We sell outdoor goods to walkers, concert-goers and families, and have no binoculars small enough for a jacket pocket.
We want compact binoculars of the 10x22 class, made by us at 100,000 a year.

1. Optics: magnification and clear front opening within 5% of the 10x22 rating. Upright image. Field at least 100 m wide at 1,000 m.
2. Size with the eyepieces at their widest: at most 90 mm long, 120 mm wide including the cord attachment, and 45 mm thick. Mass at most 160 g.
3. Eye spacing adjustable from 58 to 72 mm. It must stay as set, and change with a push of 5 to 20 N at the eyepieces.
4. One focus wheel for both eyes, within reach of a finger while both hands hold the binoculars. From 3 m to infinity in at most one and a half turns, with under 4 N at the finger. It must hold its setting, and survive 0.3 N m against either end.
5. Correction for unequal eyes: at least 3 dioptres each way, and it must not drift.
6. The two views must merge without strain: at the eye, within 30 minutes of arc vertically and 40 horizontally, over the whole range of spacing and focus.
7. Outdoor use from -10 to 40 °C, in showers and pocket dust; storage up to 60 °C. It needn't survive immersion.
8. It takes our stock wrist cord, 1.5 mm thick and looped double, and stands a 50 N pull on it.
9. Factory cost at most 12 US dollars, packed.

Our works has die casting, sheet pressing, CNC turning and milling, plastic and rubber moulding, anodising, spraying, and an assembly hall with optical benches. Regular suppliers cover ground glass, moulded lenses, springs, bearings, seals, fasteners, extrusions and printed parts.

**Design reasoning**

**Folding 90 mm of focal length into a pocket**

Ten times magnification needs an objective ten times as long in focus as the eyepiece. I take 90 mm and 9 mm. Laid out straight, that is over 100 mm with the eyepiece, so the 90 mm limit asks for a folded path, and the image must be turned upright anyway.

Roof prisms would give the slimmest tubes, but their roof edge must be ground to seconds of arc and coated to stay sharp. At 12 dollars I rule them out. Plain Porro prisms are cheap. In the usual arrangement the objectives stand outside the eyepieces. With my prisms that shifts each objective 16.4 mm outward: 72 + 33 mm between axes, plus a 26 mm bore and its walls, makes about 135 mm, over the 120 allowed. So I turn the prisms round and put the objectives inside, 40 mm apart, with the eyepieces 72 mm apart.

Each prism steps the beam 13 mm sideways. At the first prism the 21.8 mm beam has shrunk to 21.8 × (1 - 35/90) = 13.3 mm, so that prism is 14 mm wide. The second, further along, is 11 mm. A 10.2 mm field stop gives 2 × atan(5.1/90) = 6.5 degrees, or 113 m at 1,000 m.

**Bodies: plastic or metal**

The skin of one half is roughly 120 mm round, 55 mm high and 2.1 mm thick, about 14 cm³. In aluminium at that wall the pair would weigh some 45 g more than in ABS, and take the product to about 190 g. A 1.2 mm casting would come to about 160 g, with nothing to spare, and its bores, seats and screw holes all need machining. The price decides: injection-moulded ABS, with little to cut but the running bores and the eyepiece threads.

Each half is a shell and a cover. The cover carries both the eyepiece and the prism seat, so the optics behind the objective are located from one moulding. Sockets on the shell's two screw bosses place the cover, and a lip laps the joint. The covers are sprayed silver, with the fits masked.

**One hinge with the focus drive through it**

The halves fold 44 degrees about one hinge. The eyepiece axes lie 36.2 mm from the middle and 38.5 mm from the hinge, so their spacing runs from 72.4 mm to 57.4 mm. At 35.5 mm from the middle it would end at 71 mm, 1 mm short. Flat pads at the seam stop the opening, and the faces of the V behind the hinge stop the closing.

Four knuckles interleave on an 8 mm brass pin. Plain clamping would lose its friction as the plastic creeps, so two disc springs sit under the nut. With 90 N and a friction coefficient of 0.25 on two faces of 5 mm mean radius, the torque is 90 × 0.25 × 5 × 2 = 225 N mm. That is 6 N at the eyepieces, pushed square to that 38.5 mm arm, and 225/13 = 17 N if they are pressed straight together at their widest. Discs of 150 N would ask 29 N there, over the 20 allowed, and slackening them would leave little travel to follow the creep. So I have the discs made 0.3 mm thick instead of 0.35: 0.75 mm high when free, 0.5 mm when fitted. The lower knuckles stand only 0.1 mm apart and meet under load, so both shells share it and creep alike.

For focus I could slide the eyepieces on an outside bridge. That rocks under the eye's pressure and opens two sliding joints to the rain. I move the objectives inside the shells instead. The pin is hollow, and a 4 mm spindle runs through it from the knob to a nut between the objectives.

Focusing at 3 m needs 90²/2,910 = 2.8 mm of travel. I give 3.2 mm, plus 0.8 mm beyond infinity for short-sighted eyes and spread in the lenses. An ordinary 1 mm pitch would take four turns; a two-start thread of 3 mm lead takes 1.33. Its helix of 10 degrees doesn't lock itself, so an 18 N coil spring under the knob supplies drag and takes up the spindle's end play.

Each objective sits in a cell that slides in two reamed bores. A fork on the cell runs in a groove of the nut, and the left one swivels there as the halves fold. A key on the right fork stops the nut from turning. The right cell's arm bears in a slot of the shell, so the shell takes the knob's torque at the stops.

A lens 1% longer in focus needs 0.9 mm more travel, and the near end has only 0.4 mm to spare. So each objective sits on a ring picked for its own focus. There are nine, from 0.4 to 2 mm thick in steps of 0.2, and they bring any lens within 1% back to 0.1 mm. The two eyes can then differ by 0.2 mm, which the setting of the dioptre's zero takes up.

**Unequal eyes, and views that merge**

One dioptre is 9²/1,000 = 0.081 mm of eyepiece travel. The right barrel turns 130 degrees each way in an M16 x 0.75 thread: 0.27 mm, or 3.3 dioptres. A plain journal keeps it on its line, and a greased O-ring holds it. The left barrel is screwed home.

Adjusting screws at the prisms would add pieces and labour. I locate the prisms in moulded pockets and correct everything at the end: each objective can slide 0.4 mm each way on its ring before it is cemented. That moves the view by 0.4/90 × 3,438 × 10 = 153 minutes of arc at the eye.

**Making and buying**

At 100,000 a year the ABS pieces earn their moulds. That asks for draft, even walls and cored bosses. The cells are the exception: their sliding faces can't have draft, so their mould splits along the axis, with small flats under the parting line. The objective rings share one mould, with an insert for each thickness. Barrels are moulded, then thread, journal and lens bore are turned in one chucking. Pin, spindle and focus nut are turned from brass bar. Eyecups are compression moulded in EPDM, and the knob's spring is wound from stainless wire by a supplier. Lenses, prisms, screws, washers, disc springs, hinge nut and O-ring are bought.

**Order of assembly**

1. Interleave the shells, fit the pin, washer, disc springs and nut, and set the friction while a hexagon key holds the pin.
2. Join spindle, focus nut, stop washer, end cap and both cells, and push the group in from the objective end.
3. Cement the prisms in their seats, screw the seats to the covers, and the covers to the shells.
4. Fit the eyepiece rings and the filled barrels, then the knob with its spring, screw and badge.
5. Pick each objective's ring at the collimator, collimate, cement the rings, objectives and retainers, set the dioptre's zero, and pull on the eyecups.

**Check against the brief**

- Magnification: 90/9 = 10 by design; to be tested. Upright image: met, by the two crossed prisms.
- Clear opening: met, 21.8 mm. The second prism's edge stands 7.5 mm from the objective's axis and clips the full beam by about 0.2 mm.
- Field: met, 113 m. Its edge is somewhat dimmer, because the prism seat's 10 mm openings, and to a lesser degree the first prism, cut the slanting beam.
- Size: met. It is 81.3 mm long with the dioptre fully out, 108.5 mm wide over the lug and 39 mm thick. Folded, it is thicker, about 51 mm.
- Mass: met, 146 g.
- Eye spacing: met, 57.4 to 72.4 mm, which leaves a little at each end for moulding spread.
- Push to change the spacing, and staying as set: 6 N square to the arm and 17 N pressed straight together, with an assumed friction. Both keep within 5 to 20 N only for a coefficient from 0.22 to 0.28; this, and whether the lower knuckles still meet under 90 N, is to be tested.
- Focus turns: met, 1.33 from stop to stop. Range: 2.6 m to beyond infinity at the nominal focal length. The near end has only 0.4 mm to spare, of which the steps of the rings take 0.1. The thickest ring gives 0.8 mm, and with the 0.4 mm that makes 1.2/90 = 1.3%: a lens longer than that still misses 3 m; the spread is to be tested on lens batches. About 0.1 mm of play in thread and fork costs 12 degrees on reversal, and play at the key and arm a few more.
- Finger reach, force and holding: I estimate 0.02 N m, or 2 N at the knob; all three are to be tested.
- 0.3 N m at the stops: I estimate that key, arm and slot bear 0.5; to be tested.
- Dioptre range: met, 3.3 each way. Holding is to be tested.
- Merging: missed at the worst tolerances. The forks pull the cells askew in their 0.08 mm play, which moves the views apart by about 20 minutes horizontally, and by about 40 with both cells at their smallest. Hinge creep may add 17 horizontally and 11 vertically, by estimate. Cells must be gauged, and first samples checked after heat. A light spring must press each cell to one side of its bores, to take out the play; its force and its drag on the wheel have to be worked out.
- Showers, dust and temperature: to be tested. The prism rooms are closed by lips and by the cells' skirts, but the focus nut stays exposed in the V.
- Cord: it fits, but the 50 N isn't shown. The slot is 2.2 by 5.8 mm. A pull square to the lug bends the two webs beside the slot most: 25 × 2.8/2.4 = 29 MPa, about two thirds of ABS's yield, with the cord in the middle. At one end of the slot it puts 34 N on one web: 40 MPa, close to yield, and ABS is weaker still at 40 °C. The lug must become thicker than its 3 mm; how much has to be worked out for warm ABS.
- Cost: not costed; pieces, moulds, labour and packing have to be priced against the 12 dollars before release. Plain Porro prisms, moulded bodies and cemented collimation serve it.

One weakness lies outside the list: I estimate the eye relief at 8.6 mm, too short for spectacles.

**Cell springs and a thicker lug**

The model that follows doesn't yet have the cell springs or the thicker lug. Both alter the moulds and hold up release; the hinge's friction can be settled on first samples.

design.py (build123d, millimetres) builds the pieces and their assembly, and ends with product, the parts list, where each made piece names the folder of its shop programs. Its other words: bodies: what moves as one, the first standing still; joins: how the copies of a body hold; joints: a tree, each at 0 in the pose drawn; holds_by: the pair that keeps a setting, or hand, or load; stops: copies that meet at the end of a range; loops: pins that close a linkage; couples: gears, screws, belts and cables; springs: their two ends; order: each copy with the way it comes from, and how far; show: about six seconds of the product at work; yearly: how many are made in a year; spec: the ratings, loads, sizes and flows of such a product; lead: screwed in along its way; tolerances: datums, sizes and fits that matter, by piece. Part 1 of 2:

FILE: design.py
"""The hinge is the z axis. Right and left are the user's: the right half, with dioptre and strap lug, lies at -x.
Handed pieces are drawn for the left half and mirrored."""
from functools import cache
from math import asin, atan2, cos, degrees, exp, radians, sin, tan

from build123d import *


# Optics: objective of 90 mm and eyepiece of 9 mm focal length, 10x; the field stop gives 6.5 degrees
EYE = Vector(36.2, 13)  # eyepiece axis
PRISM_STEP, PRISM_ANGLE = 13, 72  # each prism shifts the beam by one step
CORNER = EYE - Vector(PRISM_STEP, 0).rotate(Axis.Z, PRISM_ANGLE - 90)
OBJECTIVE = CORNER - Vector(PRISM_STEP, 0).rotate(Axis.Z, PRISM_ANGLE)
ARM_ANGLE = degrees(atan2(OBJECTIVE.Y, OBJECTIVE.X))
REACH = OBJECTIVE.length
FIRST_PRISM_W, SECOND_PRISM_W, PRISM_FLANK, PRISM_PLAY = 14, 11, 12.4, 0.04
APERTURE, OBJECTIVE_D, OBJECTIVE_T, OBJECTIVE_Z = 22, 23, 4, 6.5
OBJECTIVE_SHIFT = 0.4  # each way on its seat: this collimates the finished binocular
LENS_D, LENS_CLEAR, LENS_BORE, FIELD_STOP = 13, 12, 13.04, 10.2
OBJECTIVE_RADII, FIELD_LENS_RADII, EYE_LENS_RADII = (55, 150), (-44, 9.4), (11.4, 180)  # lower and upper face
STOP_Z, FIELD_LENS_Z, SPACER_Z, EYE_LENS_Z, LENS_SEAT_Z = 59.4, 63.4, 68.5, 72.5, 73.5  # both focal planes lie in the stop

# Shells and covers
WALL, DRAFT, PLAY = 2.1, 0.6, 0.1
FRONT, SEAM = -10.7, 0.4  # the flat face, and the gap in it
FOLD = 44  # the V behind the hinge
LOBE_R, REAR_R, FOOT_R = 15.4, 12, 16.2
FLAT_X, WAIST = 22.7, [(29.7, -9.4), (36.7, -3.9)]
SCALLOP_W, SCALLOP_DEEP, SCALLOP_FADE = 17, 2.2, 5
ARCH_R, ARCH_HIGH = 70, 1
RIM_Z, DIP_Z, DIP_X, DIP_BACK = 57, 44.7, 26.3, 13.5
FLOOR_Z, TONGUE_Z, TONGUE_IN, JOINT = 3.5, 58.2, 1.25, 0.15
TOP_Z, COLLAR_Z, COLLAR_R, COVER_IN = 63, 63.8, 14.6, 0.15
SCOOP = [(48, 10.9, 13), (48.5, 11, 15.2), (50, 11.1, 17.2), (53, 11.2, 18.3), (57, 11.3, 19.2), (61, 11.4, 20.8), (64, 11.5, 23)]  # z, radius, mouth
MARK_R, MARK_ANGLE, MARK_STEP = 18, 196, 22
LUG_X, LUG_Y, LUG_Z, LUG_T, SLOT = 56.9, 13.5, 48, 3, (2.2, 5.8)
SCREW_R, SCREW_ANGLES, SCREW_SEAT_Z, BOSS_D, SCREW_HOLE, PILOT_D = 11.9, (85, -50), 60, 4.4, 2.4, 1.8
PILOT_Z, CORED_Z, SKIN, SOCKET_H, SOCKET_PLAY = 50.5, 31, 1.4, 1.5, 0.04
LEGS, SEAT_Z, SEAT_T, SPIGOT_D, SPIGOT_H = [(13.6, 18.3), (31.7, 0.5)], 40.5, 2.5, 3.2, 1

# Hinge: four knuckles on a hollow pin
KNUCKLE_Z, KNUCKLE_R, CHANNEL_R, HINGE_WALL_R = 21, 6, 6.25, 7.7
RIGHT_KNUCKLES, LEFT_KNUCKLES = [(27, 32.7), (39, DIP_Z)], [(KNUCKLE_Z, 26.9), (33, 39)]  # the lower pair also meets under the nut's load, so that the halves creep alike and stay parallel
PIN_D, PIN_FLAT, PIN_FLANGE_D, PIN_FLANGE_T, PIN_SHOULDER_Z, PIN_TOP_Z = 8, 3.05, 11.5, 1.5, 44.3, 51.5
KEY_Z, PIN_FIT, PIN_THREAD, PIN_PITCH, PIN_RELIEF = 40.5, 0.04, 6, 0.5, (5.3, 1.2)
PIN_FLAT_Z, PIN_FOOT_Z = KEY_Z - 0.4, KNUCKLE_Z - PIN_FLANGE_T
HEX_AF, HEX_DEEP, HEX_PILOT = 5, 3, (5.1, 4.5)  # a 5 mm hexagon key holds the pin while its nut is set
DISC_T, DISC_HIGH, WASHER_M6, WASHER_M4 = 0.3, 0.5, 1.2, 0.8  # two disc springs rim to rim, each 0.75 high when free, give 0.22 N m of friction
DISC_Z = DIP_Z + WASHER_M6
LIP_X, PAD_Z, PAD = 4, 34, (2.4, 14)  # the solid edge at the seam, and its stop pad

# Focus drive
NEAR, FAR = -3.2, 0.8  # travel of the objectives from infinity
SPINDLE_D, SPINDLE_FIT, SPINDLE_Z, SPINDLE_TOP_Z, KNURL_D, KNURL_Z = 4, 0.05, 5.4, 62.5, 3.7, 56
KNOB_TAP, STOP_TAP = (2, 1.6, 4.6, 6), (3, 2.5, 6.2, 7.5)  # thread and drill, and their depths
STOP_WASHER = (3.2, 9, 0.8)
CAP_D, CAP_Z, CAP_T, CAP_HUB = 12.4, 1, 1.1, (5.8, 8.2)
LEAD_D, LEAD_ROOT, LEAD, STARTS, LEAD_RELIEF, SHOULDER_D, SHOULDER_Z = 6, 4.8, 3, 2, (4.7, 3), 8, 18  # square thread, 1.3 turns from stop to stop
LEAD_GROOVE, NUT_GROOVE, LEAD_PLAY, THREAD_Z = 0.8, 0.75, 0.1, 4  # 0.05 of backlash
NUT_Z, NUT_TOP_Z = SPINDLE_Z - NEAR, SHOULDER_Z - FAR
NUT_FLANGE_D, NUT_FLANGE_T, NUT_NECK_D, FORK_GROOVE, FORK_PLAY, KEY_W, KEY_R = 11.5, 1, 8.2, 2.8, 0.05, 2.5, 4.3
LEFT_ARM_Z, RIGHT_ARM_Z = NUT_Z + NUT_FLANGE_T, NUT_TOP_Z - NUT_FLANGE_T - FORK_GROOVE
ARM_W, NECK_W, FORK_R, TINE, TINE_ROOM = 6, 5.2, 5.8, 2.5, 0.3
NOTCH_DEEP = 2 * NUT_FLANGE_T + FORK_GROOVE
GUIDE_D, GUIDE_Z, BAND_D, BAND_Z, CELL_FIT, CELL_LIMIT = 26, 14.2, 24, 24.5, 0.08, 0.075  # two reamed, greased bores guide each cell, which is gauged to this limit each way
CELL_Z, CELL_TOP_Z, PARTING_FLAT = 4.5, 27.7, 0.1
SKIRT_ROOM_Z, WEDGE = CELL_TOP_Z + FAR + 0.5, (13.5, -8)
OBJECTIVE_RING_T, RETAINER_T = 1.2, 1.2  # the middle one of nine rings, 0.4 to 2 thick, picked for each objective's focus
POCKET_D, OBJECTIVE_SEAT_Z = OBJECTIVE_D + 2 * OBJECTIVE_SHIFT, OBJECTIVE_Z + OBJECTIVE_T + OBJECTIVE_RING_T

# Knob
KNOB_Z, KNOB_SHOULDER_Z, KNOB_TOP_Z, KNOB_R, RIB_R, CROWN_R, RIBS = 48.6, 63, 68, 9.8, 10.6, 8.5, 28
BADGE_D, BADGE_Z, BADGE_EDGE = 11.6, 66.6, 1.1
SPRING_WIRE, SPRING_D, SPRING_COILS, SPRING_FREE, SPRING_FITTED = 0.8, 7.5, 2.5, 9, 5.2  # 18 N takes up the end play and gives drag
SPRING_Z = PIN_TOP_Z + WASHER_M4
HUB_Z, SCREW_WEB = SPRING_Z + SPRING_FITTED, 1.3

# Eyepieces
LENGTH, CUP_D, CUP_Z, FACE_Z, HEAD_D, HEAD_Z = 81, 30, 65, 77, 26.6, 73
RING_Z, RING_D, RING_BORE, FLANGE_R, FACE_T, HUB_H = 64.4, 24.6, 22.2, 14.9, 1.5, 4
BARREL_D, BARREL_Z, BARREL_STEP_Z, EYE_THREAD_Z, EYE_RELIEF = 18.6, 56.5, 68.6, 60, (15, 1)
SLEEVE_D, SLEEVE_BORE, SLEEVE_Z, SLEEVE_FIT, DIOPTRE_ROOM = 19.4, 17, 60.4, 0.04, 0.6  # the barrel's journal runs in a sleeve of the cover
GROOVE_D, GROOVE_W, GROOVE_Z, CORD = 15.25, 1.4, 62, 1  # a greased O-ring, squeezed 12%, holds the dioptre
SET_SCREW, SET_SCREW_Z = (2, 3), HEAD_Z - HUB_H / 2
EYE_THREAD, EYE_PITCH, DIOPTRE_TURN, TAB_ANGLE, TAB_H = 16, 0.75, 130, 24, 4  # 3.3 dioptres each way
STOP_ANGLE = 180 - DIOPTRE_TURN - TAB_ANGLE / 2


def lean(height, angle=DRAFT):
    return height * tan(radians(angle))


def handed(shape, right):
    return shape.mirror(Plane.YZ) if right else shape


def cone(at, d, z0, z1, angle=DRAFT):
    """A drafted round, d across at z0, that narrows toward z1."""
    plane = Plane((*tuple(at)[:2], z0), z_dir=(0, 0, z1 - z0))
    return Solid.make_cone(d / 2, d / 2 - lean(abs(z1 - z0), angle), abs(z1 - z0), plane) if angle else Solid.make_cylinder(d / 2, abs(z1 - z0), plane)


def turned(*profile):
    """A round body from its (radius, z) outline."""
    with BuildPart() as body:
        with BuildSketch(Plane.XZ):
            Polygon(*profile, align=None)
        revolve(axis=Axis.Z)
    return body.part


def sector(r0, r1, z0, z1, start, angle):
    return Solid.revolve(Face(Wire.make_polygon([(r0, 0, z0), (r1, 0, z0), (r1 - 0.05, 0, z1), (r0 + 0.05, 0, z1)])), angle, Axis.Z).rotate(Axis.Z, start)


def on_v(radius, y):
    """The x of a round of that radius which touches the face of the V."""
    return (radius + y * sin(radians(FOLD / 2))) / cos(radians(FOLD / 2))


def lead_grooves(r0, r1, width, z0, turns):
    """The grooves of the focus thread, turn by turn; the first is centred on z0 at +x."""
    with BuildPart() as groove:
        with BuildSketch(Plane.XZ):
            with Locations((r0, z0)):
                Rectangle(r1 - r0, width, align=(Align.MIN, Align.CENTER))
        sweep(path=Edge.make_helix(LEAD, LEAD, r0, (0, 0, z0)), is_frenet=True)
    return [Pos(0, 0, k * LEAD) * Rot(0, 0, 360 * start / STARTS) * groove.part for k in range(turns) for start in range(STARTS)]


SCREWS = [EYE + Vector(SCREW_R, 0).rotate(Axis.Z, angle) for angle in SCREW_ANGLES]


def boss_outlines(play=0):
    """The cover's two screw bosses in the shell, seen from above."""
    return [Pos(EYE) * Rot(0, 0, angle) * Pos(SCREW_R + 2, 0) * SlotCenterToCenter(4, BOSS_D + play) for angle in SCREW_ANGLES]


@cache
def plans(count=36):
    """Points and directions round a half, from the seam to the V: at the objective end, and at the rim."""
    with BuildLine() as foot:
        flat = Line((-1, FRONT), (on_v(FOOT_R, FRONT + FOOT_R), FRONT))
        JernArc(flat @ 1, flat % 1, FOOT_R, 270 - FOLD / 2)
    with BuildLine() as rim:
        flat = Line((-1, FRONT), (FLAT_X, FRONT))
        lobe = CenterArc(EYE, LOBE_R, -60, 150)
        Spline(flat @ 1, *WAIST, lobe @ 0, tangents=(flat % 1, lobe % 0))
        back = Line(lobe @ 1, (on_v(REAR_R, EYE.Y + LOBE_R - REAR_R), EYE.Y + LOBE_R))
        JernArc(back @ 1, back % 1, REAR_R, 90 - FOLD / 2)
    return [[(wire @ (k / count), wire % (k / count)) for k in range(count + 1)] for wire in (foot.wire(), rim.wire())]


def section(z, inset, grown=None):
    """The outline of a half at z: it swells from the objective end to the rim, with a scallop at the foot of the seam."""
    grown = grown or 1 - (1 - min(z / RIM_Z, 1)) ** 2
    points = []
    for (p, s), (q, t) in zip(*plans()):
        point = p + (q - p) * grown + (s + (t - s) * grown).normalized().rotate(Axis.Z, 90) * inset
        if point.Y < 0 and point.X < SCALLOP_W:
            point += (0, SCALLOP_DEEP * exp(-z / SCALLOP_FADE) * cos(radians(90 * point.X / SCALLOP_W)) ** 2)
        points.append(point + (0, 0, z))
    apex = Vector(on_v(inset, -3), -3, z)
    flank = Edge.make_spline(points, parameters=list(range(len(points))))
    return Face(Wire([flank, Edge.make_line(points[-1], apex), Edge.make_line(apex, points[0])]))


@cache
def hull(inset=0, z0=0, z1=RIM_Z, rows=15):
    levels = [z0 + (z1 - z0) * k / (rows - 1) for k in range(rows)]
    return Solid.make_loft([section(z, inset + lean(RIM_Z - z)).outer_wire() for z in levels])


def hood(inset, z0, z1):
    return Solid.make_loft([section(z, inset + lean(z - RIM_Z, 0.8), 1).outer_wire() for z in (z0, z1)], ruled=True)


@cache
def below_rim():
    """All that lies under the joint of shell and cover, which dips round the knob."""
    with BuildPart() as below:
        with BuildSketch(Plane.XZ):
            with BuildLine():
                rim = FilletPolyline((-40, DIP_Z), (DIP_X - 2.3, DIP_Z), (DIP_X, RIM_Z), (90, RIM_Z), radius=(10, 2.2))
                Polyline(rim @ 1, (90, -30), (-40, -30), rim @ 0)
            make_face()
        extrude(amount=60, both=True)
        with BuildSketch(Plane.YZ.offset(-40)):
            Polygon((DIP_BACK - 0.1, DIP_Z - 1.5), (60, DIP_Z - 1.5), (60, RIM_Z), (DIP_BACK + 0.8, RIM_Z), align=None)
        extrude(amount=130)
    return below.part


def tongue(play):
    # Laps the joint against rain and stray light, up to the wall of the hinge
    high = TONGUE_Z - RIM_Z
    with BuildPart() as lip:
        add(hood(TONGUE_IN - play, DIP_Z - 2, TONGUE_Z + 1))
        add(below_rim().translate((-high - play, -high - play, high)), mode=Mode.INTERSECT)
        add([below_rim(), cone((0, 0), 2 * (HINGE_WALL_R + 0.6 - play), DIP_Z - 1, RIM_Z, 0)], mode=Mode.SUBTRACT)
        split(bisect_by=Plane.YZ.offset(LIP_X + 0.6 - play))
    return lip.part


def arm_slot():
    with BuildPart() as slot:
        with BuildSketch(Plane.XY.offset(KNUCKLE_Z)):
            Rectangle(REACH, ARM_W + 2 * PLAY, rotation=ARM_ANGLE, align=(Align.MIN, Align.CENTER))
        extrude(amount=-KNUCKLE_Z - 1, taper=-DRAFT)
    return slot.part


def guide():
    # The bore for the cell's head, and the one for its skirt, which shuts the prism room beyond the arm's slot
    r, band = GUIDE_D / 2, BAND_D / 2
    return Pos(OBJECTIVE) * turned((0, -1), (r + 0.3, -1), (r + 0.3, 0), (r, 0.6), (r, GUIDE_Z), (r - 0.3, GUIDE_Z), (r - 0.45, KNUCKLE_Z),
                                   (band + 0.3, KNUCKLE_Z), (band, KNUCKLE_Z + 0.4), (band, SKIRT_ROOM_Z), (0, SKIRT_ROOM_Z))


def channel(right):
    # Room for the arms, and for the knuckles of the other half: below, between and above this half's own
    (z0, z1), (z2, z3) = RIGHT_KNUCKLES if right else LEFT_KNUCKLES
    rooms = [cone((0, 0), 2 * CHANNEL_R, z0, -1, -0.8), cone((0, 0), 2 * CHANNEL_R, z1, z2, 0)]
    return rooms if right else rooms + [cone((0, 0), 2 * CHANNEL_R, z3, DIP_Z + 1, -3)]


def lug():
    with BuildPart() as tab:
        with BuildSketch(Plane.XZ.offset(-LUG_Y)) as plate:
            with Locations((LUG_X, LUG_Z)):
                Rectangle(7.5, RIM_Z - LUG_Z, align=(Align.MAX, Align.MIN))
            fillet(plate.vertices().group_by(Axis.X)[-1], 2.4)
            with Locations((LUG_X - 3.1, (LUG_Z + RIM_Z) / 2)):
                RectangleRounded(*SLOT, 0.9, mode=Mode.SUBTRACT)
        extrude(amount=-LUG_T)
        split(bisect_by=Plane((0, LUG_Y, RIM_Z), z_dir=Vector(0, 1).rotate(Axis.X, 1)))
    return tab.part


def make_shell(right):
    knuckles, bosses = RIGHT_KNUCKLES if right else LEFT_KNUCKLES, boss_outlines()
    with BuildPart() as room:
        add(hull(WALL, FLOOR_Z, TONGUE_Z + 1))
        with BuildPart(mode=Mode.SUBTRACT):  # hinge wall, guide tube and screw bosses
            add(cone((0, 0), 2 * HINGE_WALL_R, DIP_Z + 0.5, 0, -DRAFT))
            with BuildSketch(Plane.XY.offset(DIP_Z + 0.5)):
                Rectangle(2 * LIP_X, 14, align=(Align.CENTER, Align.MAX))
            extrude(amount=-DIP_Z, taper=-DRAFT)
            add([cone(OBJECTIVE, BAND_D + 2 * WALL, BAND_Z, 0, -1), cone(OBJECTIVE, GUIDE_D + 3.2, GUIDE_Z, 0, -1)])
            add(cone(WEDGE, 2, BAND_Z, 0, -1))  # blunts the corner between tube and flat face
            with BuildSketch(Plane.XY.offset(TONGUE_Z)):
                add(bosses)
            extrude(amount=-TONGUE_Z, taper=-DRAFT)
    with BuildPart() as shell:
        add(hull())
        fillet(shell.edges().group_by(Axis.Z)[0].sort_by(SortBy.LENGTH)[-1], 0.6)
        with Locations((0, 0, ARCH_HIGH - ARCH_R)):
            Cylinder(ARCH_R, 60, rotation=(90, 0, 0), mode=Mode.SUBTRACT)
        add(below_rim(), mode=Mode.INTERSECT)
        add(tongue(0))
        split(bisect_by=Plane.YZ.offset(SEAM / 2))
        with Locations((0, FRONT + 2.6, PAD_Z)):  # the pads that meet when it is fully open
            Box(1, *PAD, align=(Align.MIN, Align.CENTER, Align.CENTER))
        add(room.part, mode=Mode.SUBTRACT)
        add([cone((0, 0), 2 * (KNUCKLE_R - lean(DIP_Z - z1, 1)), z1, z0, 1) for z0, z1 in knuckles])
        add([*channel(right), guide(), arm_slot()], mode=Mode.SUBTRACT)
        for at in SCREWS:  # cored on past the screw, down to where the boss runs out in the wall
            add([cone(at, SCREW_HOLE, PILOT_Z, TONGUE_Z, -DRAFT), cone(at, PILOT_D, PILOT_Z, CORED_Z) & hull(SKIN)], mode=Mode.SUBTRACT)
        add(cone((0, 0), PIN_D, KNUCKLE_Z, KEY_Z, 0), mode=Mode.SUBTRACT)  # reamed in line
        if right:  # the pin stands still in this half, on its two flats
            with BuildSketch(Plane.XY.offset(KEY_Z)):
                Circle((PIN_D + PLAY) / 2)
                Rectangle(2 * PIN_FLAT + PLAY, 2 * PIN_D, mode=Mode.INTERSECT)
            extrude(amount=DIP_Z - KEY_Z, taper=-DRAFT, mode=Mode.SUBTRACT)
            add(lug())
    return handed(shell.part, right)


def scoop(grow=0):
    """The finger hollow: round behind the knob, flaring toward the flat face."""
    wires = []
    for z, radius, mouth in SCOOP:
        r, z = radius + grow, z - grow * (SCOOP[-1][0] - z) / (SCOOP[-1][0] - SCOOP[0][0])
        flare = mouth - radius
        points = [Vector(r, 0, z).rotate(Axis.Z, a) for a in (110, 85, 60, 35, 10)]
        points += [Vector(r + 0.06 * flare, -3.2, z), Vector(r + 0.45 * flare, -7.6 + grow / 3, z), Vector(r + flare, FRONT + grow / 2, z), Vector(r + 1.7 * flare, FRONT - 3, z)]
        wall = Edge.make_spline(points, parameters=list(range(len(points))))
        wires.append(Wire([wall, *Wire.make_polygon([points[-1], (points[0].X, FRONT - 3, z), points[0]], close=False).edges()]))
    return Solid.make_loft(wires)


def sleeve_top(right):
    """The left barrel is screwed home on its sleeve; the right one has room for the dioptre."""
    return BARREL_STEP_Z - (DIOPTRE_ROOM if right else 0)

def make_cover(right):
    top, collar, sockets = sleeve_top(right), COLLAR_Z if right else RING_Z - JOINT, boss_outlines(SOCKET_PLAY)
    with BuildPart() as room:
        add(hood(COVER_IN + WALL, DIP_Z - 1, TOP_Z - WALL))
        add(scoop(1.3), mode=Mode.SUBTRACT)
        with BuildPart(mode=Mode.SUBTRACT):
            add(cone((0, 0), 2 * HINGE_WALL_R, DIP_Z - 2, SCOOP[0][0], -DRAFT))
            with Locations((0, 0, DIP_Z)):
                Box(2 * LIP_X, 14, 5, align=(Align.CENTER, Align.MAX, Align.CENTER))
            add([cone(at, BOSS_D + 2.2, TONGUE_Z, TOP_Z, -DRAFT) for at in SCREWS])
    with BuildPart() as dowels:  # sockets that locate it on the shell's bosses
        add([cone(at, BOSS_D + 2.2, TONGUE_Z, TONGUE_Z - SOCKET_H) for at in SCREWS])
        add(cone(EYE, 2 * (LOBE_R - WALL - 0.3), TONGUE_Z, BARREL_Z), mode=Mode.INTERSECT)
        with BuildSketch(Plane.XY.offset(TONGUE_Z)):
            add(sockets)
        extrude(amount=-SOCKET_H, taper=-DRAFT, mode=Mode.SUBTRACT)
    with BuildPart() as joint:  # it lies tight on the wall of the hinge
        add(below_rim().translate((-JOINT, -JOINT, JOINT)))
        add(cone((0, 0), 2 * (-FRONT - TONGUE_IN), DIP_Z, DIP_Z + 1, 0), mode=Mode.SUBTRACT)
    with BuildPart() as cover:
        add(hood(COVER_IN, DIP_Z - 0.5, TOP_Z))
        add(scoop(), mode=Mode.SUBTRACT)
        split(bisect_by=Plane((SEAM / 2, 0, DIP_Z), z_dir=Vector(1, 0).rotate(Axis.Y, DRAFT)))
        mouth = cover.edges().filter_by_position(Axis.Y, FRONT - 1, FRONT + 0.5).filter_by_position(Axis.Z, SCOOP[0][0] - 0.1, TOP_Z - 1)
        fillet(cover.edges().group_by(Axis.Z)[-1] + mouth, 0.4)
        add(joint.part, mode=Mode.SUBTRACT)
        add([room.part, tongue(JOINT)], mode=Mode.SUBTRACT)
        add(cone((0, 0), 2 * CHANNEL_R + 0.4, DIP_Z - 1, TOP_Z, -DRAFT), mode=Mode.SUBTRACT)
        add([cone(EYE, 2 * COLLAR_R, TOP_Z, collar, 0), cone(EYE, EYE_THREAD + 3, BARREL_Z, TOP_Z - 1, -1), cone(EYE, SLEEVE_D, collar, top), dowels.part])
        # Lugs for the tab of the eyepiece ring: back to back for the dioptre, close round it for the fixed eyepiece
        free = TAB_ANGLE / 2 + (DIOPTRE_TURN if right else 1.5)
        with Locations(EYE):
            add([sector(SLEEVE_BORE / 2 + 0.5, RING_BORE / 2 - 0.3, collar, collar + TAB_H, 180 + start, STOP_ANGLE) for start in (free, -free - STOP_ANGLE)])
        # The eyepiece's M16 x 0.75 thread and reamed sleeve, and the sunk screws under its ring
        add([cone(EYE, EYE_THREAD, BARREL_Z, SLEEVE_Z, 0), cone(EYE, SLEEVE_BORE, SLEEVE_Z, top, 0)], mode=Mode.SUBTRACT)
        add(cone(EYE, SLEEVE_BORE + 0.5, top, top - 0.7, 20), mode=Mode.SUBTRACT)
        for at in SCREWS:
            add([cone(at, SCREW_HOLE, TONGUE_Z, collar, 0), cone(at, BOSS_D - PLAY, SCREW_SEAT_Z, collar, -DRAFT)], mode=Mode.SUBTRACT)
        for at in LEGS:  # cored legs with spigots carry the prism seat
            foot = SEAT_Z + SEAT_T
            add([cone(at, BOSS_D, foot, TOP_Z - 1, -DRAFT), cone(at, SPIGOT_D, foot, foot - SPIGOT_H, 2)])
            add(cone(at, PILOT_D, foot - SPIGOT_H, TOP_Z - WALL), mode=Mode.SUBTRACT)
        if right:  # dioptre scale: plus, index and minus
            with BuildSketch(Plane.XY.offset(TOP_Z)):
                plus, index, minus = [Pos(EYE) * Rot(0, 0, MARK_ANGLE + k * MARK_STEP) * Pos(MARK_R, 0) for k in (-1, 0, 1)]
                with Locations(plus, minus):
                    Rectangle(0.6, 3)
                with Locations(plus):
                    Rectangle(3, 0.6)
                with Locations(index):
                    Polygon((-1.3, 0), (1.3, -1.3), (1.3, 1.3), align=None)
            extrude(amount=-0.3, mode=Mode.SUBTRACT)
    return handed(cover.part, right)


def prism_places():
    """The middles of the long faces of the first and second prism."""
    return (Pos((OBJECTIVE + CORNER) / 2) * Pos(0, 0, SEAT_Z + SEAT_T) * Rot(0, 0, PRISM_ANGLE),
            Pos((CORNER + EYE) / 2) * Pos(0, 0, SEAT_Z) * Rot(0, 0, PRISM_ANGLE - 90) * Rot(180, 0, 0))


def make_prism_seat(right):
    # Hangs on the cover's legs. Each prism is pushed against one flank of its pocket, and bonded with elastic cement in the two gaps
    notches, top = boss_outlines(1.4), SEAT_Z + SEAT_T
    with BuildPart() as seat:
        extrude(section(SEAT_Z, WALL + 0.35), SEAT_T, dir=(0, 0, 1))
        split(bisect_by=Plane.YZ.offset(HINGE_WALL_R + 0.6))
        for place, width in zip(prism_places(), (FIRST_PRISM_W, SECOND_PRISM_W)):
            with BuildSketch(Plane(place)):
                SlotCenterToCenter(PRISM_FLANK, width + 2)
                SlotCenterToCenter(PRISM_FLANK, width + PRISM_PLAY, mode=Mode.SUBTRACT)
                Rectangle(4, 2 * width, mode=Mode.SUBTRACT)
            extrude(amount=1.5, taper=1)
        add(cone(LEGS[0], BOSS_D + 4 * PLAY, top, top + 2, -1), mode=Mode.SUBTRACT)  # room for the leg beside the pocket
        add([cone(OBJECTIVE, FIRST_PRISM_W + 0.2, SEAT_Z, top, 6), cone(OBJECTIVE, FIRST_PRISM_W + 4.4, SEAT_Z, SEAT_Z - 2, -1)], mode=Mode.SUBTRACT)  # clear of the full beam
        with BuildSketch(Plane.XY.offset(top)):
            with Locations(CORNER, EYE):
                Circle(SECOND_PRISM_W / 2 - 0.5)
            with Locations(*LEGS):
                Circle(SCREW_HOLE / 2)
            add(notches)
        extrude(amount=-SEAT_T, taper=-1, mode=Mode.SUBTRACT)
        with BuildSketch(Plane.XY.offset(top)):  # a hole and a slot for the spigots
            with Locations(LEGS[0]):
                Circle((SPIGOT_D + SOCKET_PLAY) / 2)
            with Locations(LEGS[1]):
                SlotCenterToCenter(0.3, SPIGOT_D + SOCKET_PLAY, rotation=degrees(atan2(LEGS[1][1] - LEGS[0][1], LEGS[1][0] - LEGS[0][0])))
        extrude(amount=-SPIGOT_H - PLAY, taper=2, mode=Mode.SUBTRACT)
    return handed(seat.part, right)


def make_prism(width):
    half = (PRISM_STEP + width) / 2
    with BuildPart() as prism:
        with BuildSketch(Plane.XZ):
            Polygon((-half, 0), (half, 0), (0.6, half - 0.6), (-0.6, half - 0.6), align=None)
        extrude(amount=width, both=True)
        with BuildSketch():
            SlotCenterToCenter(PRISM_FLANK, width)
        extrude(amount=half, mode=Mode.INTERSECT)
    return prism.part


def make_lens(d, edge, radii):
    # A flat rim and two faces, hollow where the radius is negative; a cemented doublet is one body
    r = d / 2 - 0.6
    lower, upper = (r * tan(asin(r / radius) / 2) for radius in radii)
    with BuildPart() as lens:
        with BuildSketch(Plane.XZ):
            with BuildLine():
                Polyline((r, 0), (d / 2, 0), (d / 2, edge), (r, edge))
                TangentArc((0, -lower), (r, 0), tangent=(1, 0))
                TangentArc((0, edge + upper), (r, edge), tangent=(1, 0))
                Line((0, -lower), (0, edge + upper))
            make_face()
        revolve(axis=Axis.Z)
    return lens.part


def make_cell(right):
    # Head and skirt slide in the shell; the fork, toward -x, runs in a groove of the focus nut
    arm_z, seat = (RIGHT_ARM_Z if right else LEFT_ARM_Z) + FORK_PLAY / 2, APERTURE / 2 - 0.1
    head, skirt, fork_t = (GUIDE_D - CELL_FIT) / 2, (BAND_D - CELL_FIT) / 2, FORK_GROOVE - FORK_PLAY
    # The right arm fills the shell's slot, which takes the knob's torque at the stops and so spares the tines
    neck, room = (ARM_W, TINE_ROOM) if right else (NECK_W, PLAY)
    with BuildPart() as cell:
        add(turned((seat, CELL_Z), (head, CELL_Z), (head, OBJECTIVE_SEAT_Z + 0.4), (skirt, OBJECTIVE_SEAT_Z + 1.8), (skirt, CELL_TOP_Z - 0.6),
                   (skirt - 0.35, CELL_TOP_Z), (seat - lean(CELL_TOP_Z - OBJECTIVE_SEAT_Z), CELL_TOP_Z), (seat, OBJECTIVE_SEAT_Z)))
        for z, r in ((CELL_Z, head), (OBJECTIVE_SEAT_Z + 1.4, skirt)):  # flats keep the parting line off the sliding faces
            with Locations((0, 0, z)), PolarLocations(r - PARTING_FLAT, 2):
                Box(2, ARM_W, CELL_TOP_Z, align=(Align.MIN, Align.CENTER, Align.MIN), mode=Mode.SUBTRACT)
        with BuildSketch(Plane((-REACH, 0, arm_z))):
            Circle(FORK_R)
            Rectangle(REACH - skirt + 0.5, neck, align=(Align.MIN, Align.CENTER))
            with Locations((NUT_NECK_D / 2 + 2 * PLAY, 0)):
                SlotOverall(3 * FORK_R, NUT_NECK_D + 2 * room, align=(Align.MAX, Align.CENTER), mode=Mode.SUBTRACT)
            split(bisect_by=Plane.YZ.offset(-TINE))
        extrude(amount=fork_t)
        add(cone((0, 0), POCKET_D, OBJECTIVE_SEAT_Z, CELL_Z, -DRAFT), mode=Mode.SUBTRACT)  # the objective's pocket, with room all round to collimate
        if right:  # a key in two of its flanges keeps the nut from turning, and ends above the left fork
            with BuildSketch(Plane((KEY_R + 2 * PLAY - REACH, 0, NUT_TOP_Z))):
                SlotOverall(3 * KEY_W, KEY_W - PLAY, align=(Align.MIN, Align.CENTER))
                split(bisect_by=Plane.YZ.offset(REACH - skirt - KEY_R + 0.3), keep=Keep.BOTTOM)
            extrude(amount=2 * PLAY - NOTCH_DEEP)
    return cell.part


def make_retainer():
    return make_washer(APERTURE, POCKET_D + 0.08, RETAINER_T)


def make_objective_ring():
    return make_washer(APERTURE - 0.2, POCKET_D - PLAY, OBJECTIVE_RING_T)


def make_hinge_pin():
    r, thread, relief = (PIN_D - PIN_FIT) / 2, PIN_THREAD / 2, PIN_RELIEF[0] / 2
    with BuildPart() as pin:
        add(turned((SPINDLE_D / 2, PIN_FOOT_Z), (PIN_FLANGE_D / 2, PIN_FOOT_Z), (PIN_FLANGE_D / 2, KNUCKLE_Z), (r, KNUCKLE_Z), (r, PIN_SHOULDER_Z - 0.5), (r - 0.5, PIN_SHOULDER_Z),
                   (relief, PIN_SHOULDER_Z), (relief, PIN_SHOULDER_Z + PIN_RELIEF[1]), (thread, PIN_SHOULDER_Z + PIN_RELIEF[1]), (thread, PIN_TOP_Z - 0.3), (thread - 0.3, PIN_TOP_Z), (SPINDLE_D / 2, PIN_TOP_Z)))
        with Locations((0, 0, PIN_FLAT_Z)), PolarLocations(PIN_FLAT, 2):
            Box(2, PIN_D, 10, align=(Align.MIN, Align.CENTER, Align.MIN), mode=Mode.SUBTRACT)
        pilot_end = PIN_FOOT_Z + HEX_PILOT[1]
        add([cone((0, 0), HEX_PILOT[0], PIN_FOOT_Z, pilot_end, 0), cone((0, 0), HEX_PILOT[0], pilot_end, pilot_end + 1, 59)], mode=Mode.SUBTRACT)
        with BuildSketch(Plane.XY.offset(PIN_FOOT_Z)):
            RegularPolygon(HEX_AF / 2, 6, major_radius=False)
        extrude(amount=HEX_DEEP, mode=Mode.SUBTRACT)
    return pin.part


def make_spindle():
    r, lead, relief = (SPINDLE_D - SPINDLE_FIT) / 2, LEAD_D / 2, LEAD_RELIEF[0] / 2
    grooves = lead_grooves(LEAD_ROOT / 2, lead + 0.2, LEAD_GROOVE, THREAD_Z, 4)
    with BuildPart() as spindle:
        add(turned((0, SPINDLE_Z), (lead - 0.3, SPINDLE_Z), (lead, SPINDLE_Z + 0.3), (lead, SHOULDER_Z - LEAD_RELIEF[1]), (relief, SHOULDER_Z - LEAD_RELIEF[1]), (relief, SHOULDER_Z),
                   (SHOULDER_D / 2, SHOULDER_Z), (SHOULDER_D / 2, PIN_FOOT_Z), (r, PIN_FOOT_Z), (r, KNURL_Z - 0.3), (KNURL_D / 2, KNURL_Z), (KNURL_D / 2, SPINDLE_TOP_Z - 0.2), (KNURL_D / 2 - 0.2, SPINDLE_TOP_Z), (0, SPINDLE_TOP_Z)))
        for groove in grooves:
            add(groove, mode=Mode.SUBTRACT)
        for z, way, (tap, drill, tapped, drilled) in ((SPINDLE_Z, 1, STOP_TAP), (SPINDLE_TOP_Z, -1, KNOB_TAP)):
            add([cone((0, 0), tap, z, z + way * tapped, 0), cone((0, 0), drill, z, z + way * drilled, 0)], mode=Mode.SUBTRACT)
    return spindle.part


def make_focus_nut():
    bore = (LEAD_ROOT + LEAD_PLAY) / 2
    grooves = lead_grooves(bore - 0.2, (LEAD_D + LEAD_PLAY) / 2, NUT_GROOVE, THREAD_Z + LEAD / STARTS / 2, 5)
    with BuildPart() as nut:
        add(make_washer(2 * bore, NUT_FLANGE_D, NUT_TOP_Z - NUT_Z).translate((0, 0, NUT_Z)))
        add([make_washer(NUT_NECK_D, NUT_FLANGE_D, FORK_GROOVE).translate((0, 0, z)) for z in (LEFT_ARM_Z, RIGHT_ARM_Z)], mode=Mode.SUBTRACT)
        with BuildSketch(Plane.XY.offset(NUT_TOP_Z)):  # notch for the right cell's key
            with Locations((KEY_R + KEY_W, 0)):
                SlotOverall(2 * KEY_W, KEY_W)
        extrude(amount=-NOTCH_DEEP, mode=Mode.SUBTRACT)
        for groove in grooves:
            add(groove, mode=Mode.SUBTRACT)
    return nut.part


def make_end_cap():
    # Shuts the hinge at the objective end, over the stop screw
    top, disc, (bore, hub) = SPINDLE_Z - STOP_WASHER[2], CAP_Z + CAP_T, (d / 2 for d in CAP_HUB)
    return turned((0, CAP_Z), (CAP_D / 2 - 0.3, CAP_Z), (CAP_D / 2, CAP_Z + 0.3), (CAP_D / 2, disc), (hub + 0.05, disc), (hub, top), (bore + 0.05, top), (bore, disc), (0, disc))


def make_knob():
    slim = lean(KNOB_SHOULDER_Z - KNOB_Z, 1)
    with BuildPart() as rib:
        for z, r, width in ((KNOB_Z, RIB_R - slim - 0.4, 0.9), (KNOB_Z + 0.8, RIB_R - slim, 1.1), (KNOB_SHOULDER_Z, RIB_R, 1.4), (KNOB_SHOULDER_Z + 1.2, RIB_R - 0.6, 1.3), (KNOB_SHOULDER_Z + 2.5, CROWN_R + 0.3, 1.1)):
            with BuildSketch(Plane.XY.offset(z)):
                with Locations((r - 1.25, 0)):
                    SlotOverall(2.5, width)
        loft(ruled=True)
    with BuildPart() as knob:
        with BuildSketch(Plane.XZ) as body:
            Polygon((0, KNOB_Z), (KNOB_R - slim, KNOB_Z), (KNOB_R, KNOB_SHOULDER_Z), (CROWN_R + 0.2, KNOB_SHOULDER_Z + 2.2), (CROWN_R - 0.2, KNOB_TOP_Z), (0, KNOB_TOP_Z), align=None)
            fillet(body.vertices().group_by(Axis.Y)[-1].sort_by(Axis.X)[-1], 1.8)
        revolve(axis=Axis.Z)
        with PolarLocations(0, RIBS):
            add(rib.part)
        add(cone((0, 0), BADGE_D + 0.4, BADGE_Z, KNOB_TOP_Z, 0), mode=Mode.SUBTRACT)
        # Cored from below, round a hub that takes the spindle's knurl and the screw
        add(turned((0, KNOB_Z), (7.9, KNOB_Z), (7.7, KNOB_SHOULDER_Z - 0.5), (6.7, BADGE_Z - 1.8), (3.9, BADGE_Z - 1.8), (3.8, HUB_Z), (0, HUB_Z)), mode=Mode.SUBTRACT)
        add(cone((0, 0), SPRING_D - 2 * SPRING_WIRE - PLAY, HUB_Z, HUB_Z - 0.8, 3))  # centres the spring
        add([cone((0, 0), 2.2, HUB_Z, BADGE_Z, 0), cone((0, 0), 4.6, BADGE_Z, SPINDLE_TOP_Z + SCREW_WEB)], mode=Mode.SUBTRACT)
        add(cone((0, 0), KNURL_D - 0.05, KNURL_Z, SPINDLE_TOP_Z, 0), mode=Mode.SUBTRACT)  # the knurl's crests bite 0.2
    return knob.part


def make_knob_spring():
    return make_washer(SPRING_D - 2 * SPRING_WIRE, SPRING_D, SPRING_FITTED)


def make_badge():
    with BuildPart() as badge:
        with BuildSketch(Plane.XZ):
            with BuildLine():
                Polyline((0, 2), (0, 0), (BADGE_D / 2, 0), (BADGE_D / 2, BADGE_EDGE))
                TangentArc((0, 2), (BADGE_D / 2, BADGE_EDGE), tangent=(1, 0))
            make_face()
        revolve(axis=Axis.Z)
    return badge.part


def make_barrel():
    # Thread, journal and lens bore run true to each other, so that the view stays put as the dioptre turns
    bore, thread, journal, r, under = LENS_BORE / 2, EYE_THREAD / 2, (SLEEVE_BORE - SLEEVE_FIT) / 2, BARREL_D / 2, FACE_Z - FACE_T
    relief, land, groove, skirt = EYE_RELIEF[0] / 2, EYE_THREAD_Z + EYE_RELIEF[1], GROOVE_D / 2, RING_D / 2 - 0.7
    with BuildPart() as barrel:
        with BuildSketch(Plane.XZ) as wall:
            Polygon((bore + 0.25, BARREL_Z), (thread - 0.4, BARREL_Z), (thread, BARREL_Z + 0.4), (thread, EYE_THREAD_Z), (relief, EYE_THREAD_Z), (relief, land), (thread, land), (journal, land + 0.4),
                    (journal, GROOVE_Z), (groove, GROOVE_Z), (groove, GROOVE_Z + GROOVE_W), (journal, GROOVE_Z + GROOVE_W), (journal, BARREL_STEP_Z), (r - lean(SET_SCREW_Z - BARREL_STEP_Z), BARREL_STEP_Z),
                    (r + lean(under - SET_SCREW_Z), under), (skirt - 0.05, under), (skirt, HEAD_Z), (HEAD_D / 2, HEAD_Z), (HEAD_D / 2 - 0.05, FACE_Z),
                    (8, FACE_Z), (7.4, FACE_Z - 1.8), (LENS_CLEAR / 2, LENS_SEAT_Z + 0.6), (LENS_CLEAR / 2, LENS_SEAT_Z), (bore, LENS_SEAT_Z), (bore, BARREL_Z + 0.5), align=None)
            fillet(wall.vertices().group_by(Axis.Y)[-1], 0.4)
        revolve(axis=Axis.Z)
    return barrel.part


def set_screw_place():
    return Pos(BARREL_D / 2 + SET_SCREW[1], 0, SET_SCREW_Z) * Rot(0, 90, 0)


def make_eyepiece_ring(tapped=True):
    # Seats under the barrel's head, and is fixed at the dioptre's zero by a set screw under the eyecup; slackened, it lets the barrel out
    r, bore, hub, hub_z = RING_D / 2, RING_BORE / 2, (BARREL_D + PLAY) / 2, HEAD_Z - HUB_H
    with BuildPart() as ring:
        add(turned((bore, RING_Z), (FLANGE_R, RING_Z), (FLANGE_R, CUP_Z), (FLANGE_R - 0.2, CUP_Z), (FLANGE_R - 0.6, CUP_Z + 0.6), (r + 0.1, CUP_Z + 0.6), (r, HEAD_Z),
                   (hub + 0.3, HEAD_Z), (hub, HEAD_Z - 0.3), (hub + lean(HUB_H), hub_z), (bore - lean(hub_z - RING_Z), hub_z)))
        add(sector(SLEEVE_D / 2 + 0.3, bore + 0.3, hub_z + 0.1, RING_Z, -TAB_ANGLE / 2, TAB_ANGLE))  # stop tab
        if tapped:
            with BuildSketch(Plane(set_screw_place()).offset(1)):
                Circle(SET_SCREW[0] / 2)
            extrude(amount=-SET_SCREW[1] - 2, mode=Mode.SUBTRACT)
    return ring.part


def make_eyecup():
    grip, head = RING_D / 2 - 0.3, HEAD_D / 2 - 0.3  # stretched by 2.5%
    with BuildPart() as cup:
        with BuildSketch(Plane.XZ) as wall:  # its step catches under the barrel's head
            Polygon((FLANGE_R - 0.15, CUP_Z), (CUP_D / 2 + 0.1, CUP_Z), (CUP_D / 2, LENGTH), (head + 0.5, LENGTH), (head + 0.2, FACE_Z), (head, FACE_Z - 0.5), (head, HEAD_Z), (grip, HEAD_Z), (grip, CUP_Z + 0.7), (FLANGE_R - 0.6, CUP_Z + 0.7), align=None)
            fillet(wall.vertices().group_by(Axis.Y)[-1], 0.6)
        revolve(axis=Axis.Z)
    return cup.part


def make_spacer():
    r, high = LENS_D / 2 - 0.03, EYE_LENS_Z - SPACER_Z
    return turned((r - 0.57, 0), (r, 0), (r - lean(high), high), (r - 0.62, high), (r - 0.9, high - 0.4), (r - 0.7, 0.3))

def make_field_stop():
    r, high = LENS_BORE / 2 - 0.03, FIELD_LENS_Z - STOP_Z
    return turned((FIELD_STOP / 2, 0), (r, 0), (r - lean(high), high), (r - 1, high), (r - 1.1, 1), (FIELD_STOP / 2, 0.5))

# Bought parts
def make_screw(d, length, head_d, head_h):
    return turned((0, -length), (d / 2 - 0.25, -length), (d / 2, 0.25 - length), (d / 2, 0), (head_d / 2, 0), (head_d / 2, head_h / 2), (head_d / 3, head_h), (0, head_h))


def make_washer(bore, d, thickness):
    return turned((bore / 2, 0), (d / 2, 0), (d / 2, thickness), (bore / 2, thickness))


def make_disc_spring():
    return turned((6.25, 0), (6.25, DISC_T), (3.1, DISC_HIGH), (3.1, DISC_HIGH - DISC_T))


def make_hinge_nut():
    with BuildPart() as nut:
        with BuildSketch():
            RegularPolygon(5, 6, major_radius=False)
            Circle(PIN_THREAD / 2, mode=Mode.SUBTRACT)
        extrude(amount=3)
    return nut.part


def both(at, z=0):
    """A place in the right half and in the left."""
    return [Pos(side * tuple(at)[0], tuple(at)[1], z) for side in (-1, 1)]


def thread(male, d, pitch, z0, z1, x=0, y=0):
    return {"male": male, "d": d, "pitch": pitch, "from": [x, y, z0], "to": [x, y, z1]}


if __name__ == "__main__":
    first, second = prism_places()
    first_prism, second_prism = make_prism(FIRST_PRISM_W), make_prism(SECOND_PRISM_W)
    objective, objective_ring = make_lens(OBJECTIVE_D, OBJECTIVE_T, OBJECTIVE_RADII), make_objective_ring()
    eye_lens = make_lens(LENS_D, LENS_SEAT_Z - EYE_LENS_Z, EYE_LENS_RADII)
    field_lens = make_lens(LENS_D, SPACER_Z - FIELD_LENS_Z, FIELD_LENS_RADII)
    retainer, barrel, ring, eyecup, spacer, field_stop = make_retainer(), make_barrel(), make_eyepiece_ring(), make_eyecup(), make_spacer(), make_field_stop()
    seat_screw, cover_screw, set_screw = make_screw(2.2, 9.5, 4.2, 1.8), make_screw(2.2, 16, 4.2, 1.8), cone((0, 0), SET_SCREW[0], 0, -SET_SCREW[1], 0)
    disc_spring, rings = make_disc_spring(), [place * Rot(0, 0, 180 * k) for k, place in enumerate(both(EYE))]
    assembly = Compound(children=[
        make_shell(True),  # Right shell-1
        make_shell(False),  # Left shell-1
        make_cover(True),  # Right cover-1
        make_cover(False),  # Left cover-1
        make_prism_seat(True),  # Right prism seat-1
        make_prism_seat(False),  # Left prism seat-1
        *[place * first_prism for place in (Pos(-2 * first.position.X, 0) * first * Rot(0, 0, -2 * PRISM_ANGLE), first)],  # First prism
        *[place * second_prism for place in (Pos(-2 * second.position.X, 0) * second * Rot(0, 0, 2 * PRISM_ANGLE), second)],  # Second prism
        Rot(0, 0, 180 - ARM_ANGLE) * Pos(REACH, 0) * make_cell(True),  # Right cell-1
        Rot(0, 0, ARM_ANGLE) * Pos(REACH, 0) * make_cell(False),  # Left cell-1
        *[place * objective for place in both(OBJECTIVE, OBJECTIVE_Z)],  # Objective
        *[place * objective_ring for place in both(OBJECTIVE, OBJECTIVE_Z + OBJECTIVE_T)],  # Objective ring
        *[place * retainer for place in both(OBJECTIVE, OBJECTIVE_Z - RETAINER_T)],  # Retainer
        make_hinge_pin(),  # Hinge pin-1
        Pos(0, 0, DIP_Z) * make_washer(6.1, 12, WASHER_M6),  # Hinge washer-1
        *[Pos(0, 0, DISC_Z + DISC_HIGH) * Rot(angle, 0, 0) * disc_spring for angle in (180, 0)],  # Disc spring
        Pos(0, 0, DISC_Z + 2 * DISC_HIGH) * make_hinge_nut(),  # Hinge nut-1
        Rot(0, 0, 180 - ARM_ANGLE) * make_spindle(),  # Spindle-1
        Rot(0, 0, 180 - ARM_ANGLE) * make_focus_nut(),  # Focus nut-1
        Pos(0, 0, SPINDLE_Z - STOP_WASHER[2]) * make_washer(*STOP_WASHER),  # Stop washer-1
        Pos(0, 0, SPINDLE_Z - STOP_WASHER[2]) * Rot(180, 0, 0) * make_screw(3, 6, 5.6, 2.4),  # Stop screw-1
        make_end_cap(),  # End cap-1
        Pos(0, 0, PIN_TOP_Z) * make_washer(4.3, 9, WASHER_M4),  # Knob washer-1
        Pos(0, 0, SPRING_Z) * make_knob_spring(),  # Knob spring-1
        make_knob(),  # Knob-1
        Pos(0, 0, SPINDLE_TOP_Z + SCREW_WEB) * make_screw(2, 5, 4, 1.6),  # Spindle screw-1
        Pos(0, 0, BADGE_Z) * make_badge(),  # Badge-1
        *[place * barrel for place in both(EYE)],  # Barrel
        *[place * ring for place in rings],  # Eyepiece ring
        *[place * set_screw_place() * set_screw for place in rings],  # Set screw
        *[place * eyecup for place in both(EYE)],  # Eyecup
        *[place * eye_lens for place in both(EYE, EYE_LENS_Z)],  # Eye lens
        *[place * spacer for place in both(EYE, SPACER_Z)],  # Spacer
        *[place * field_lens for place in both(EYE, FIELD_LENS_Z)],  # Field lens
        *[place * field_stop for place in both(EYE, STOP_Z)],  # Field stop
        Pos(-EYE.X, EYE.Y, GROOVE_Z + GROOVE_W / 2) * Torus((GROOVE_D + CORD) / 2, CORD / 2),  # O-ring-1
        *[place * Rot(180, 0, 0) * seat_screw for at in LEGS for place in both(at, SEAT_Z)],  # Seat screw
        *[place * cover_screw for at in SCREWS for place in both(at, SCREW_SEAT_Z)],  # Cover screw
    ])


def moulded(folder, finish="#2a2a2d plastic", material="ABS", **more):
    return {"folder": folder, "material": material, "finish": finish, **more}


def brass(folder, *threads):
    return {"folder": folder, "material": "brass C360", "finish": "brass", "threads": list(threads)}


def glass(name, grams):
    return {"bought": name, "material": "glass", "finish": "clear", "grams": grams}


def put(*copies, way=1, travel=30):
    return {"put": list(copies), "from": [0, 0, way], "travel": travel}


def barrel_stack(k):
    """What goes into a barrel from below; only the dioptre's has an O-ring."""
    return [f"{name}-{k}" for name in ("Eye lens", "Spacer", "Field lens", "Field stop")] + ["O-ring-1"] * (k == 1)


def eyepiece(k):
    return [f"{name}-{k}" for name in ("Barrel", "Eyepiece ring", "Set screw", "Eyecup")] + barrel_stack(k)


SIDES = ((1, "Right"), (2, "Left"))
Z = [0, 0, 1]
product = {
    "name": "Compact 10x22 reverse Porro binoculars",
    "yearly": 100000,
    "pieces": {
        "Right shell": moulded("right_shell"),
        "Left shell": moulded("left_shell"),
        "Right cover": moulded("right_cover", "#c9cbd0 paint", threads=[thread(False, EYE_THREAD, EYE_PITCH, BARREL_Z, SLEEVE_Z, -EYE.X, EYE.Y)]),
        "Left cover": moulded("left_cover", "#c9cbd0 paint", threads=[thread(False, EYE_THREAD, EYE_PITCH, BARREL_Z, SLEEVE_Z, EYE.X, EYE.Y)]),
        "Right prism seat": moulded("right_prism_seat"),
        "Left prism seat": moulded("left_prism_seat"),
        "Right cell": moulded("right_cell"),
        "Left cell": moulded("left_cell"),
        "Retainer": moulded("retainer"),
        "Objective ring": moulded("objective_ring"),
        "End cap": moulded("end_cap"),
        "Knob": moulded("knob", "#1d1d20 plastic"),
        "Badge": moulded("badge", "#101012 plastic"),
        "Barrel": moulded("barrel", threads=[thread(True, EYE_THREAD, EYE_PITCH, BARREL_Z, EYE_THREAD_Z)]),
        "Eyepiece ring": moulded("eyepiece_ring", "#c9cbd0 paint", threads=[{"male": False, "d": SET_SCREW[0], "pitch": 0.4, "from": [RING_D / 2, 0, SET_SCREW_Z], "to": [BARREL_D / 2, 0, SET_SCREW_Z]}]),
        "Eyecup": moulded("eyecup", "black rubber", "rubber EPDM"),
        "Spacer": moulded("spacer", material="PA6"),
        "Field stop": moulded("field_stop"),
        "Hinge pin": brass("hinge_pin", thread(True, PIN_THREAD, PIN_PITCH, PIN_SHOULDER_Z + PIN_RELIEF[1], PIN_TOP_Z)),
        "Spindle": brass("spindle", thread(True, LEAD_D, LEAD / STARTS, SPINDLE_Z, SHOULDER_Z - LEAD_RELIEF[1])),
        "Focus nut": brass("focus_nut", thread(False, LEAD_D, LEAD / STARTS, NUT_Z, NUT_TOP_Z)),
        "Knob spring": {"folder": "knob_spring", "material": "stainless steel 304", "finish": "stainless steel"},
        "Objective": glass("coated achromatic doublet 23 mm, f 90", 5.5),
        "Eye lens": glass("coated convex lens 13 mm, f 15", 0.9),
        "Field lens": glass("coated cemented doublet 13 mm, f 23", 2.9),
        "First prism": glass("Porro prism BK7 26.4 x 14", 6),
        "Second prism": glass("Porro prism BK7 23.4 x 11", 3.8),
        "Hinge washer": {"bought": "support washer DIN 988 S 6 x 12 x 1.2", "material": "stainless spring steel 301", "finish": "stainless steel", "grams": 0.8},
        "Disc spring": {"bought": "stainless disc spring 12.5 x 6.2 x 0.3, 90 N", "material": "stainless spring steel 301", "finish": "stainless steel", "grams": 0.2},
        "Hinge nut": {"bought": "ISO4035 M6x0.5 with locking patch"},
        "Knob washer": {"bought": "ISO7089 M4"},
        "Spindle screw": {"bought": "ISO7045 M2x5"},
        "Stop screw": {"bought": "ISO7045 M3x6 with locking patch"},
        "Stop washer": {"bought": "large washer ISO 7093 M3", "material": "stainless steel 304", "finish": "stainless steel", "grams": 0.35},
        "Seat screw": {"bought": "TAPPING 2.2x9.5"},
        "Cover screw": {"bought": "TAPPING 2.2x16"},
        "Set screw": {"bought": "ISO4026 M2x3"},
        "O-ring": {"bought": "ORING 15x1"},
    },
    "bodies": {
        "right half": ["Right shell-1"],
        "left half": ["Left shell-1", "Left cover-1", "Left prism seat-1", "First prism-2", "Second prism-2", "Seat screw-2", "Seat screw-4", "Cover screw-2", "Cover screw-4", *eyepiece(2)],
        "knob": ["Knob-1", "Knob spring-1", "Badge-1", "Spindle-1", "Spindle screw-1", "Stop washer-1", "Stop screw-1", "End cap-1"],
        "right objective": ["Right cell-1", "Objective ring-1", "Objective-1", "Retainer-1", "Focus nut-1"],
        "left objective": ["Left cell-1", "Objective ring-2", "Objective-2", "Retainer-2"],
        "dioptre eyepiece": eyepiece(1),
    },
    "joins": [
        ["Knob-1", "Spindle-1", "press"],
        ["Badge-1", "Knob-1", "glue"],
        ["End cap-1", "Stop washer-1", "glue"],
        *[join for k, side in SIDES for join in (
            [f"Retainer-{k}", f"{side} cell-1", "glue"],
            [f"Objective ring-{k}", f"{side} cell-1", "glue"],
            [f"Objective-{k}", f"Objective ring-{k}", "glue"],
            [f"First prism-{k}", f"{side} prism seat-1", "glue"],
            [f"Second prism-{k}", f"{side} prism seat-1", "glue"],
            [f"Field stop-{k}", f"Barrel-{k}", "glue"],
            [f"Eye lens-{k}", f"Barrel-{k}", "glue"],
            [f"Field lens-{k}", f"Barrel-{k}", "glue"],
            [f"Eyecup-{k}", f"Eyepiece ring-{k}", "press"])],  # stretched on, and caught under the barrel's head
    ],
    "joints": [
        {"name": "fold", "type": "hinge", "on": "right half", "moves": "left half", "at": [0, 0, KNUCKLE_Z], "axis": Z, "range": [0, FOLD], "holds_by": ["Hinge pin-1", "Left shell-1"]},  # the knuckles rub on each other too
        {"name": "focus", "type": "hinge", "on": "right half", "moves": "knob", "at": [0, 0, HUB_Z], "axis": Z, "range": [-360 * FAR / LEAD, -360 * NEAR / LEAD], "holds_by": ["Knob spring-1", "Knob washer-1"]},
        {"name": "right travel", "type": "slide", "on": "right half", "moves": "right objective", "at": [-OBJECTIVE.X, OBJECTIVE.Y, CELL_Z], "axis": Z, "range": [NEAR, FAR]},
        {"name": "left travel", "type": "slide", "on": "left half", "moves": "left objective", "at": [OBJECTIVE.X, OBJECTIVE.Y, CELL_Z], "axis": Z, "range": [NEAR, FAR]},
        {"name": "dioptre", "type": "screw", "on": "right half", "moves": "dioptre eyepiece", "at": [-EYE.X, EYE.Y, COLLAR_Z], "axis": Z, "pitch": EYE_PITCH, "range": [-DIOPTRE_TURN, DIOPTRE_TURN], "holds_by": ["O-ring-1", "Right cover-1"]},
    ],
    "couples": [{"follows": "right travel", "drive": "focus", "ratio": -LEAD / 360, "starts": STARTS, "between": ["Focus nut-1", "Spindle-1"]}],
    "loops": [{"between": ["left objective", "right objective"], "at": [0, 0, LEFT_ARM_Z + FORK_GROOVE / 2], "axis": Z}],
    "springs": [{"copy": "Knob spring-1", "from": ["right half", [0, 0, SPRING_Z]], "to": ["knob", [0, 0, HUB_Z]]}],
    "stops": [
        *[{"joint": "fold", "at": at, "between": ["Left shell-1", "Right shell-1"]} for at in (0, FOLD)],
        {"joint": "right travel", "at": FAR, "between": ["Focus nut-1", "Spindle-1"]},
        {"joint": "right travel", "at": NEAR, "between": ["Focus nut-1", "Stop washer-1"]},
        *[{"joint": "dioptre", "at": at, "between": ["Eyepiece ring-1", "Right cover-1"]} for at in (-DIOPTRE_TURN, DIOPTRE_TURN)],
    ],
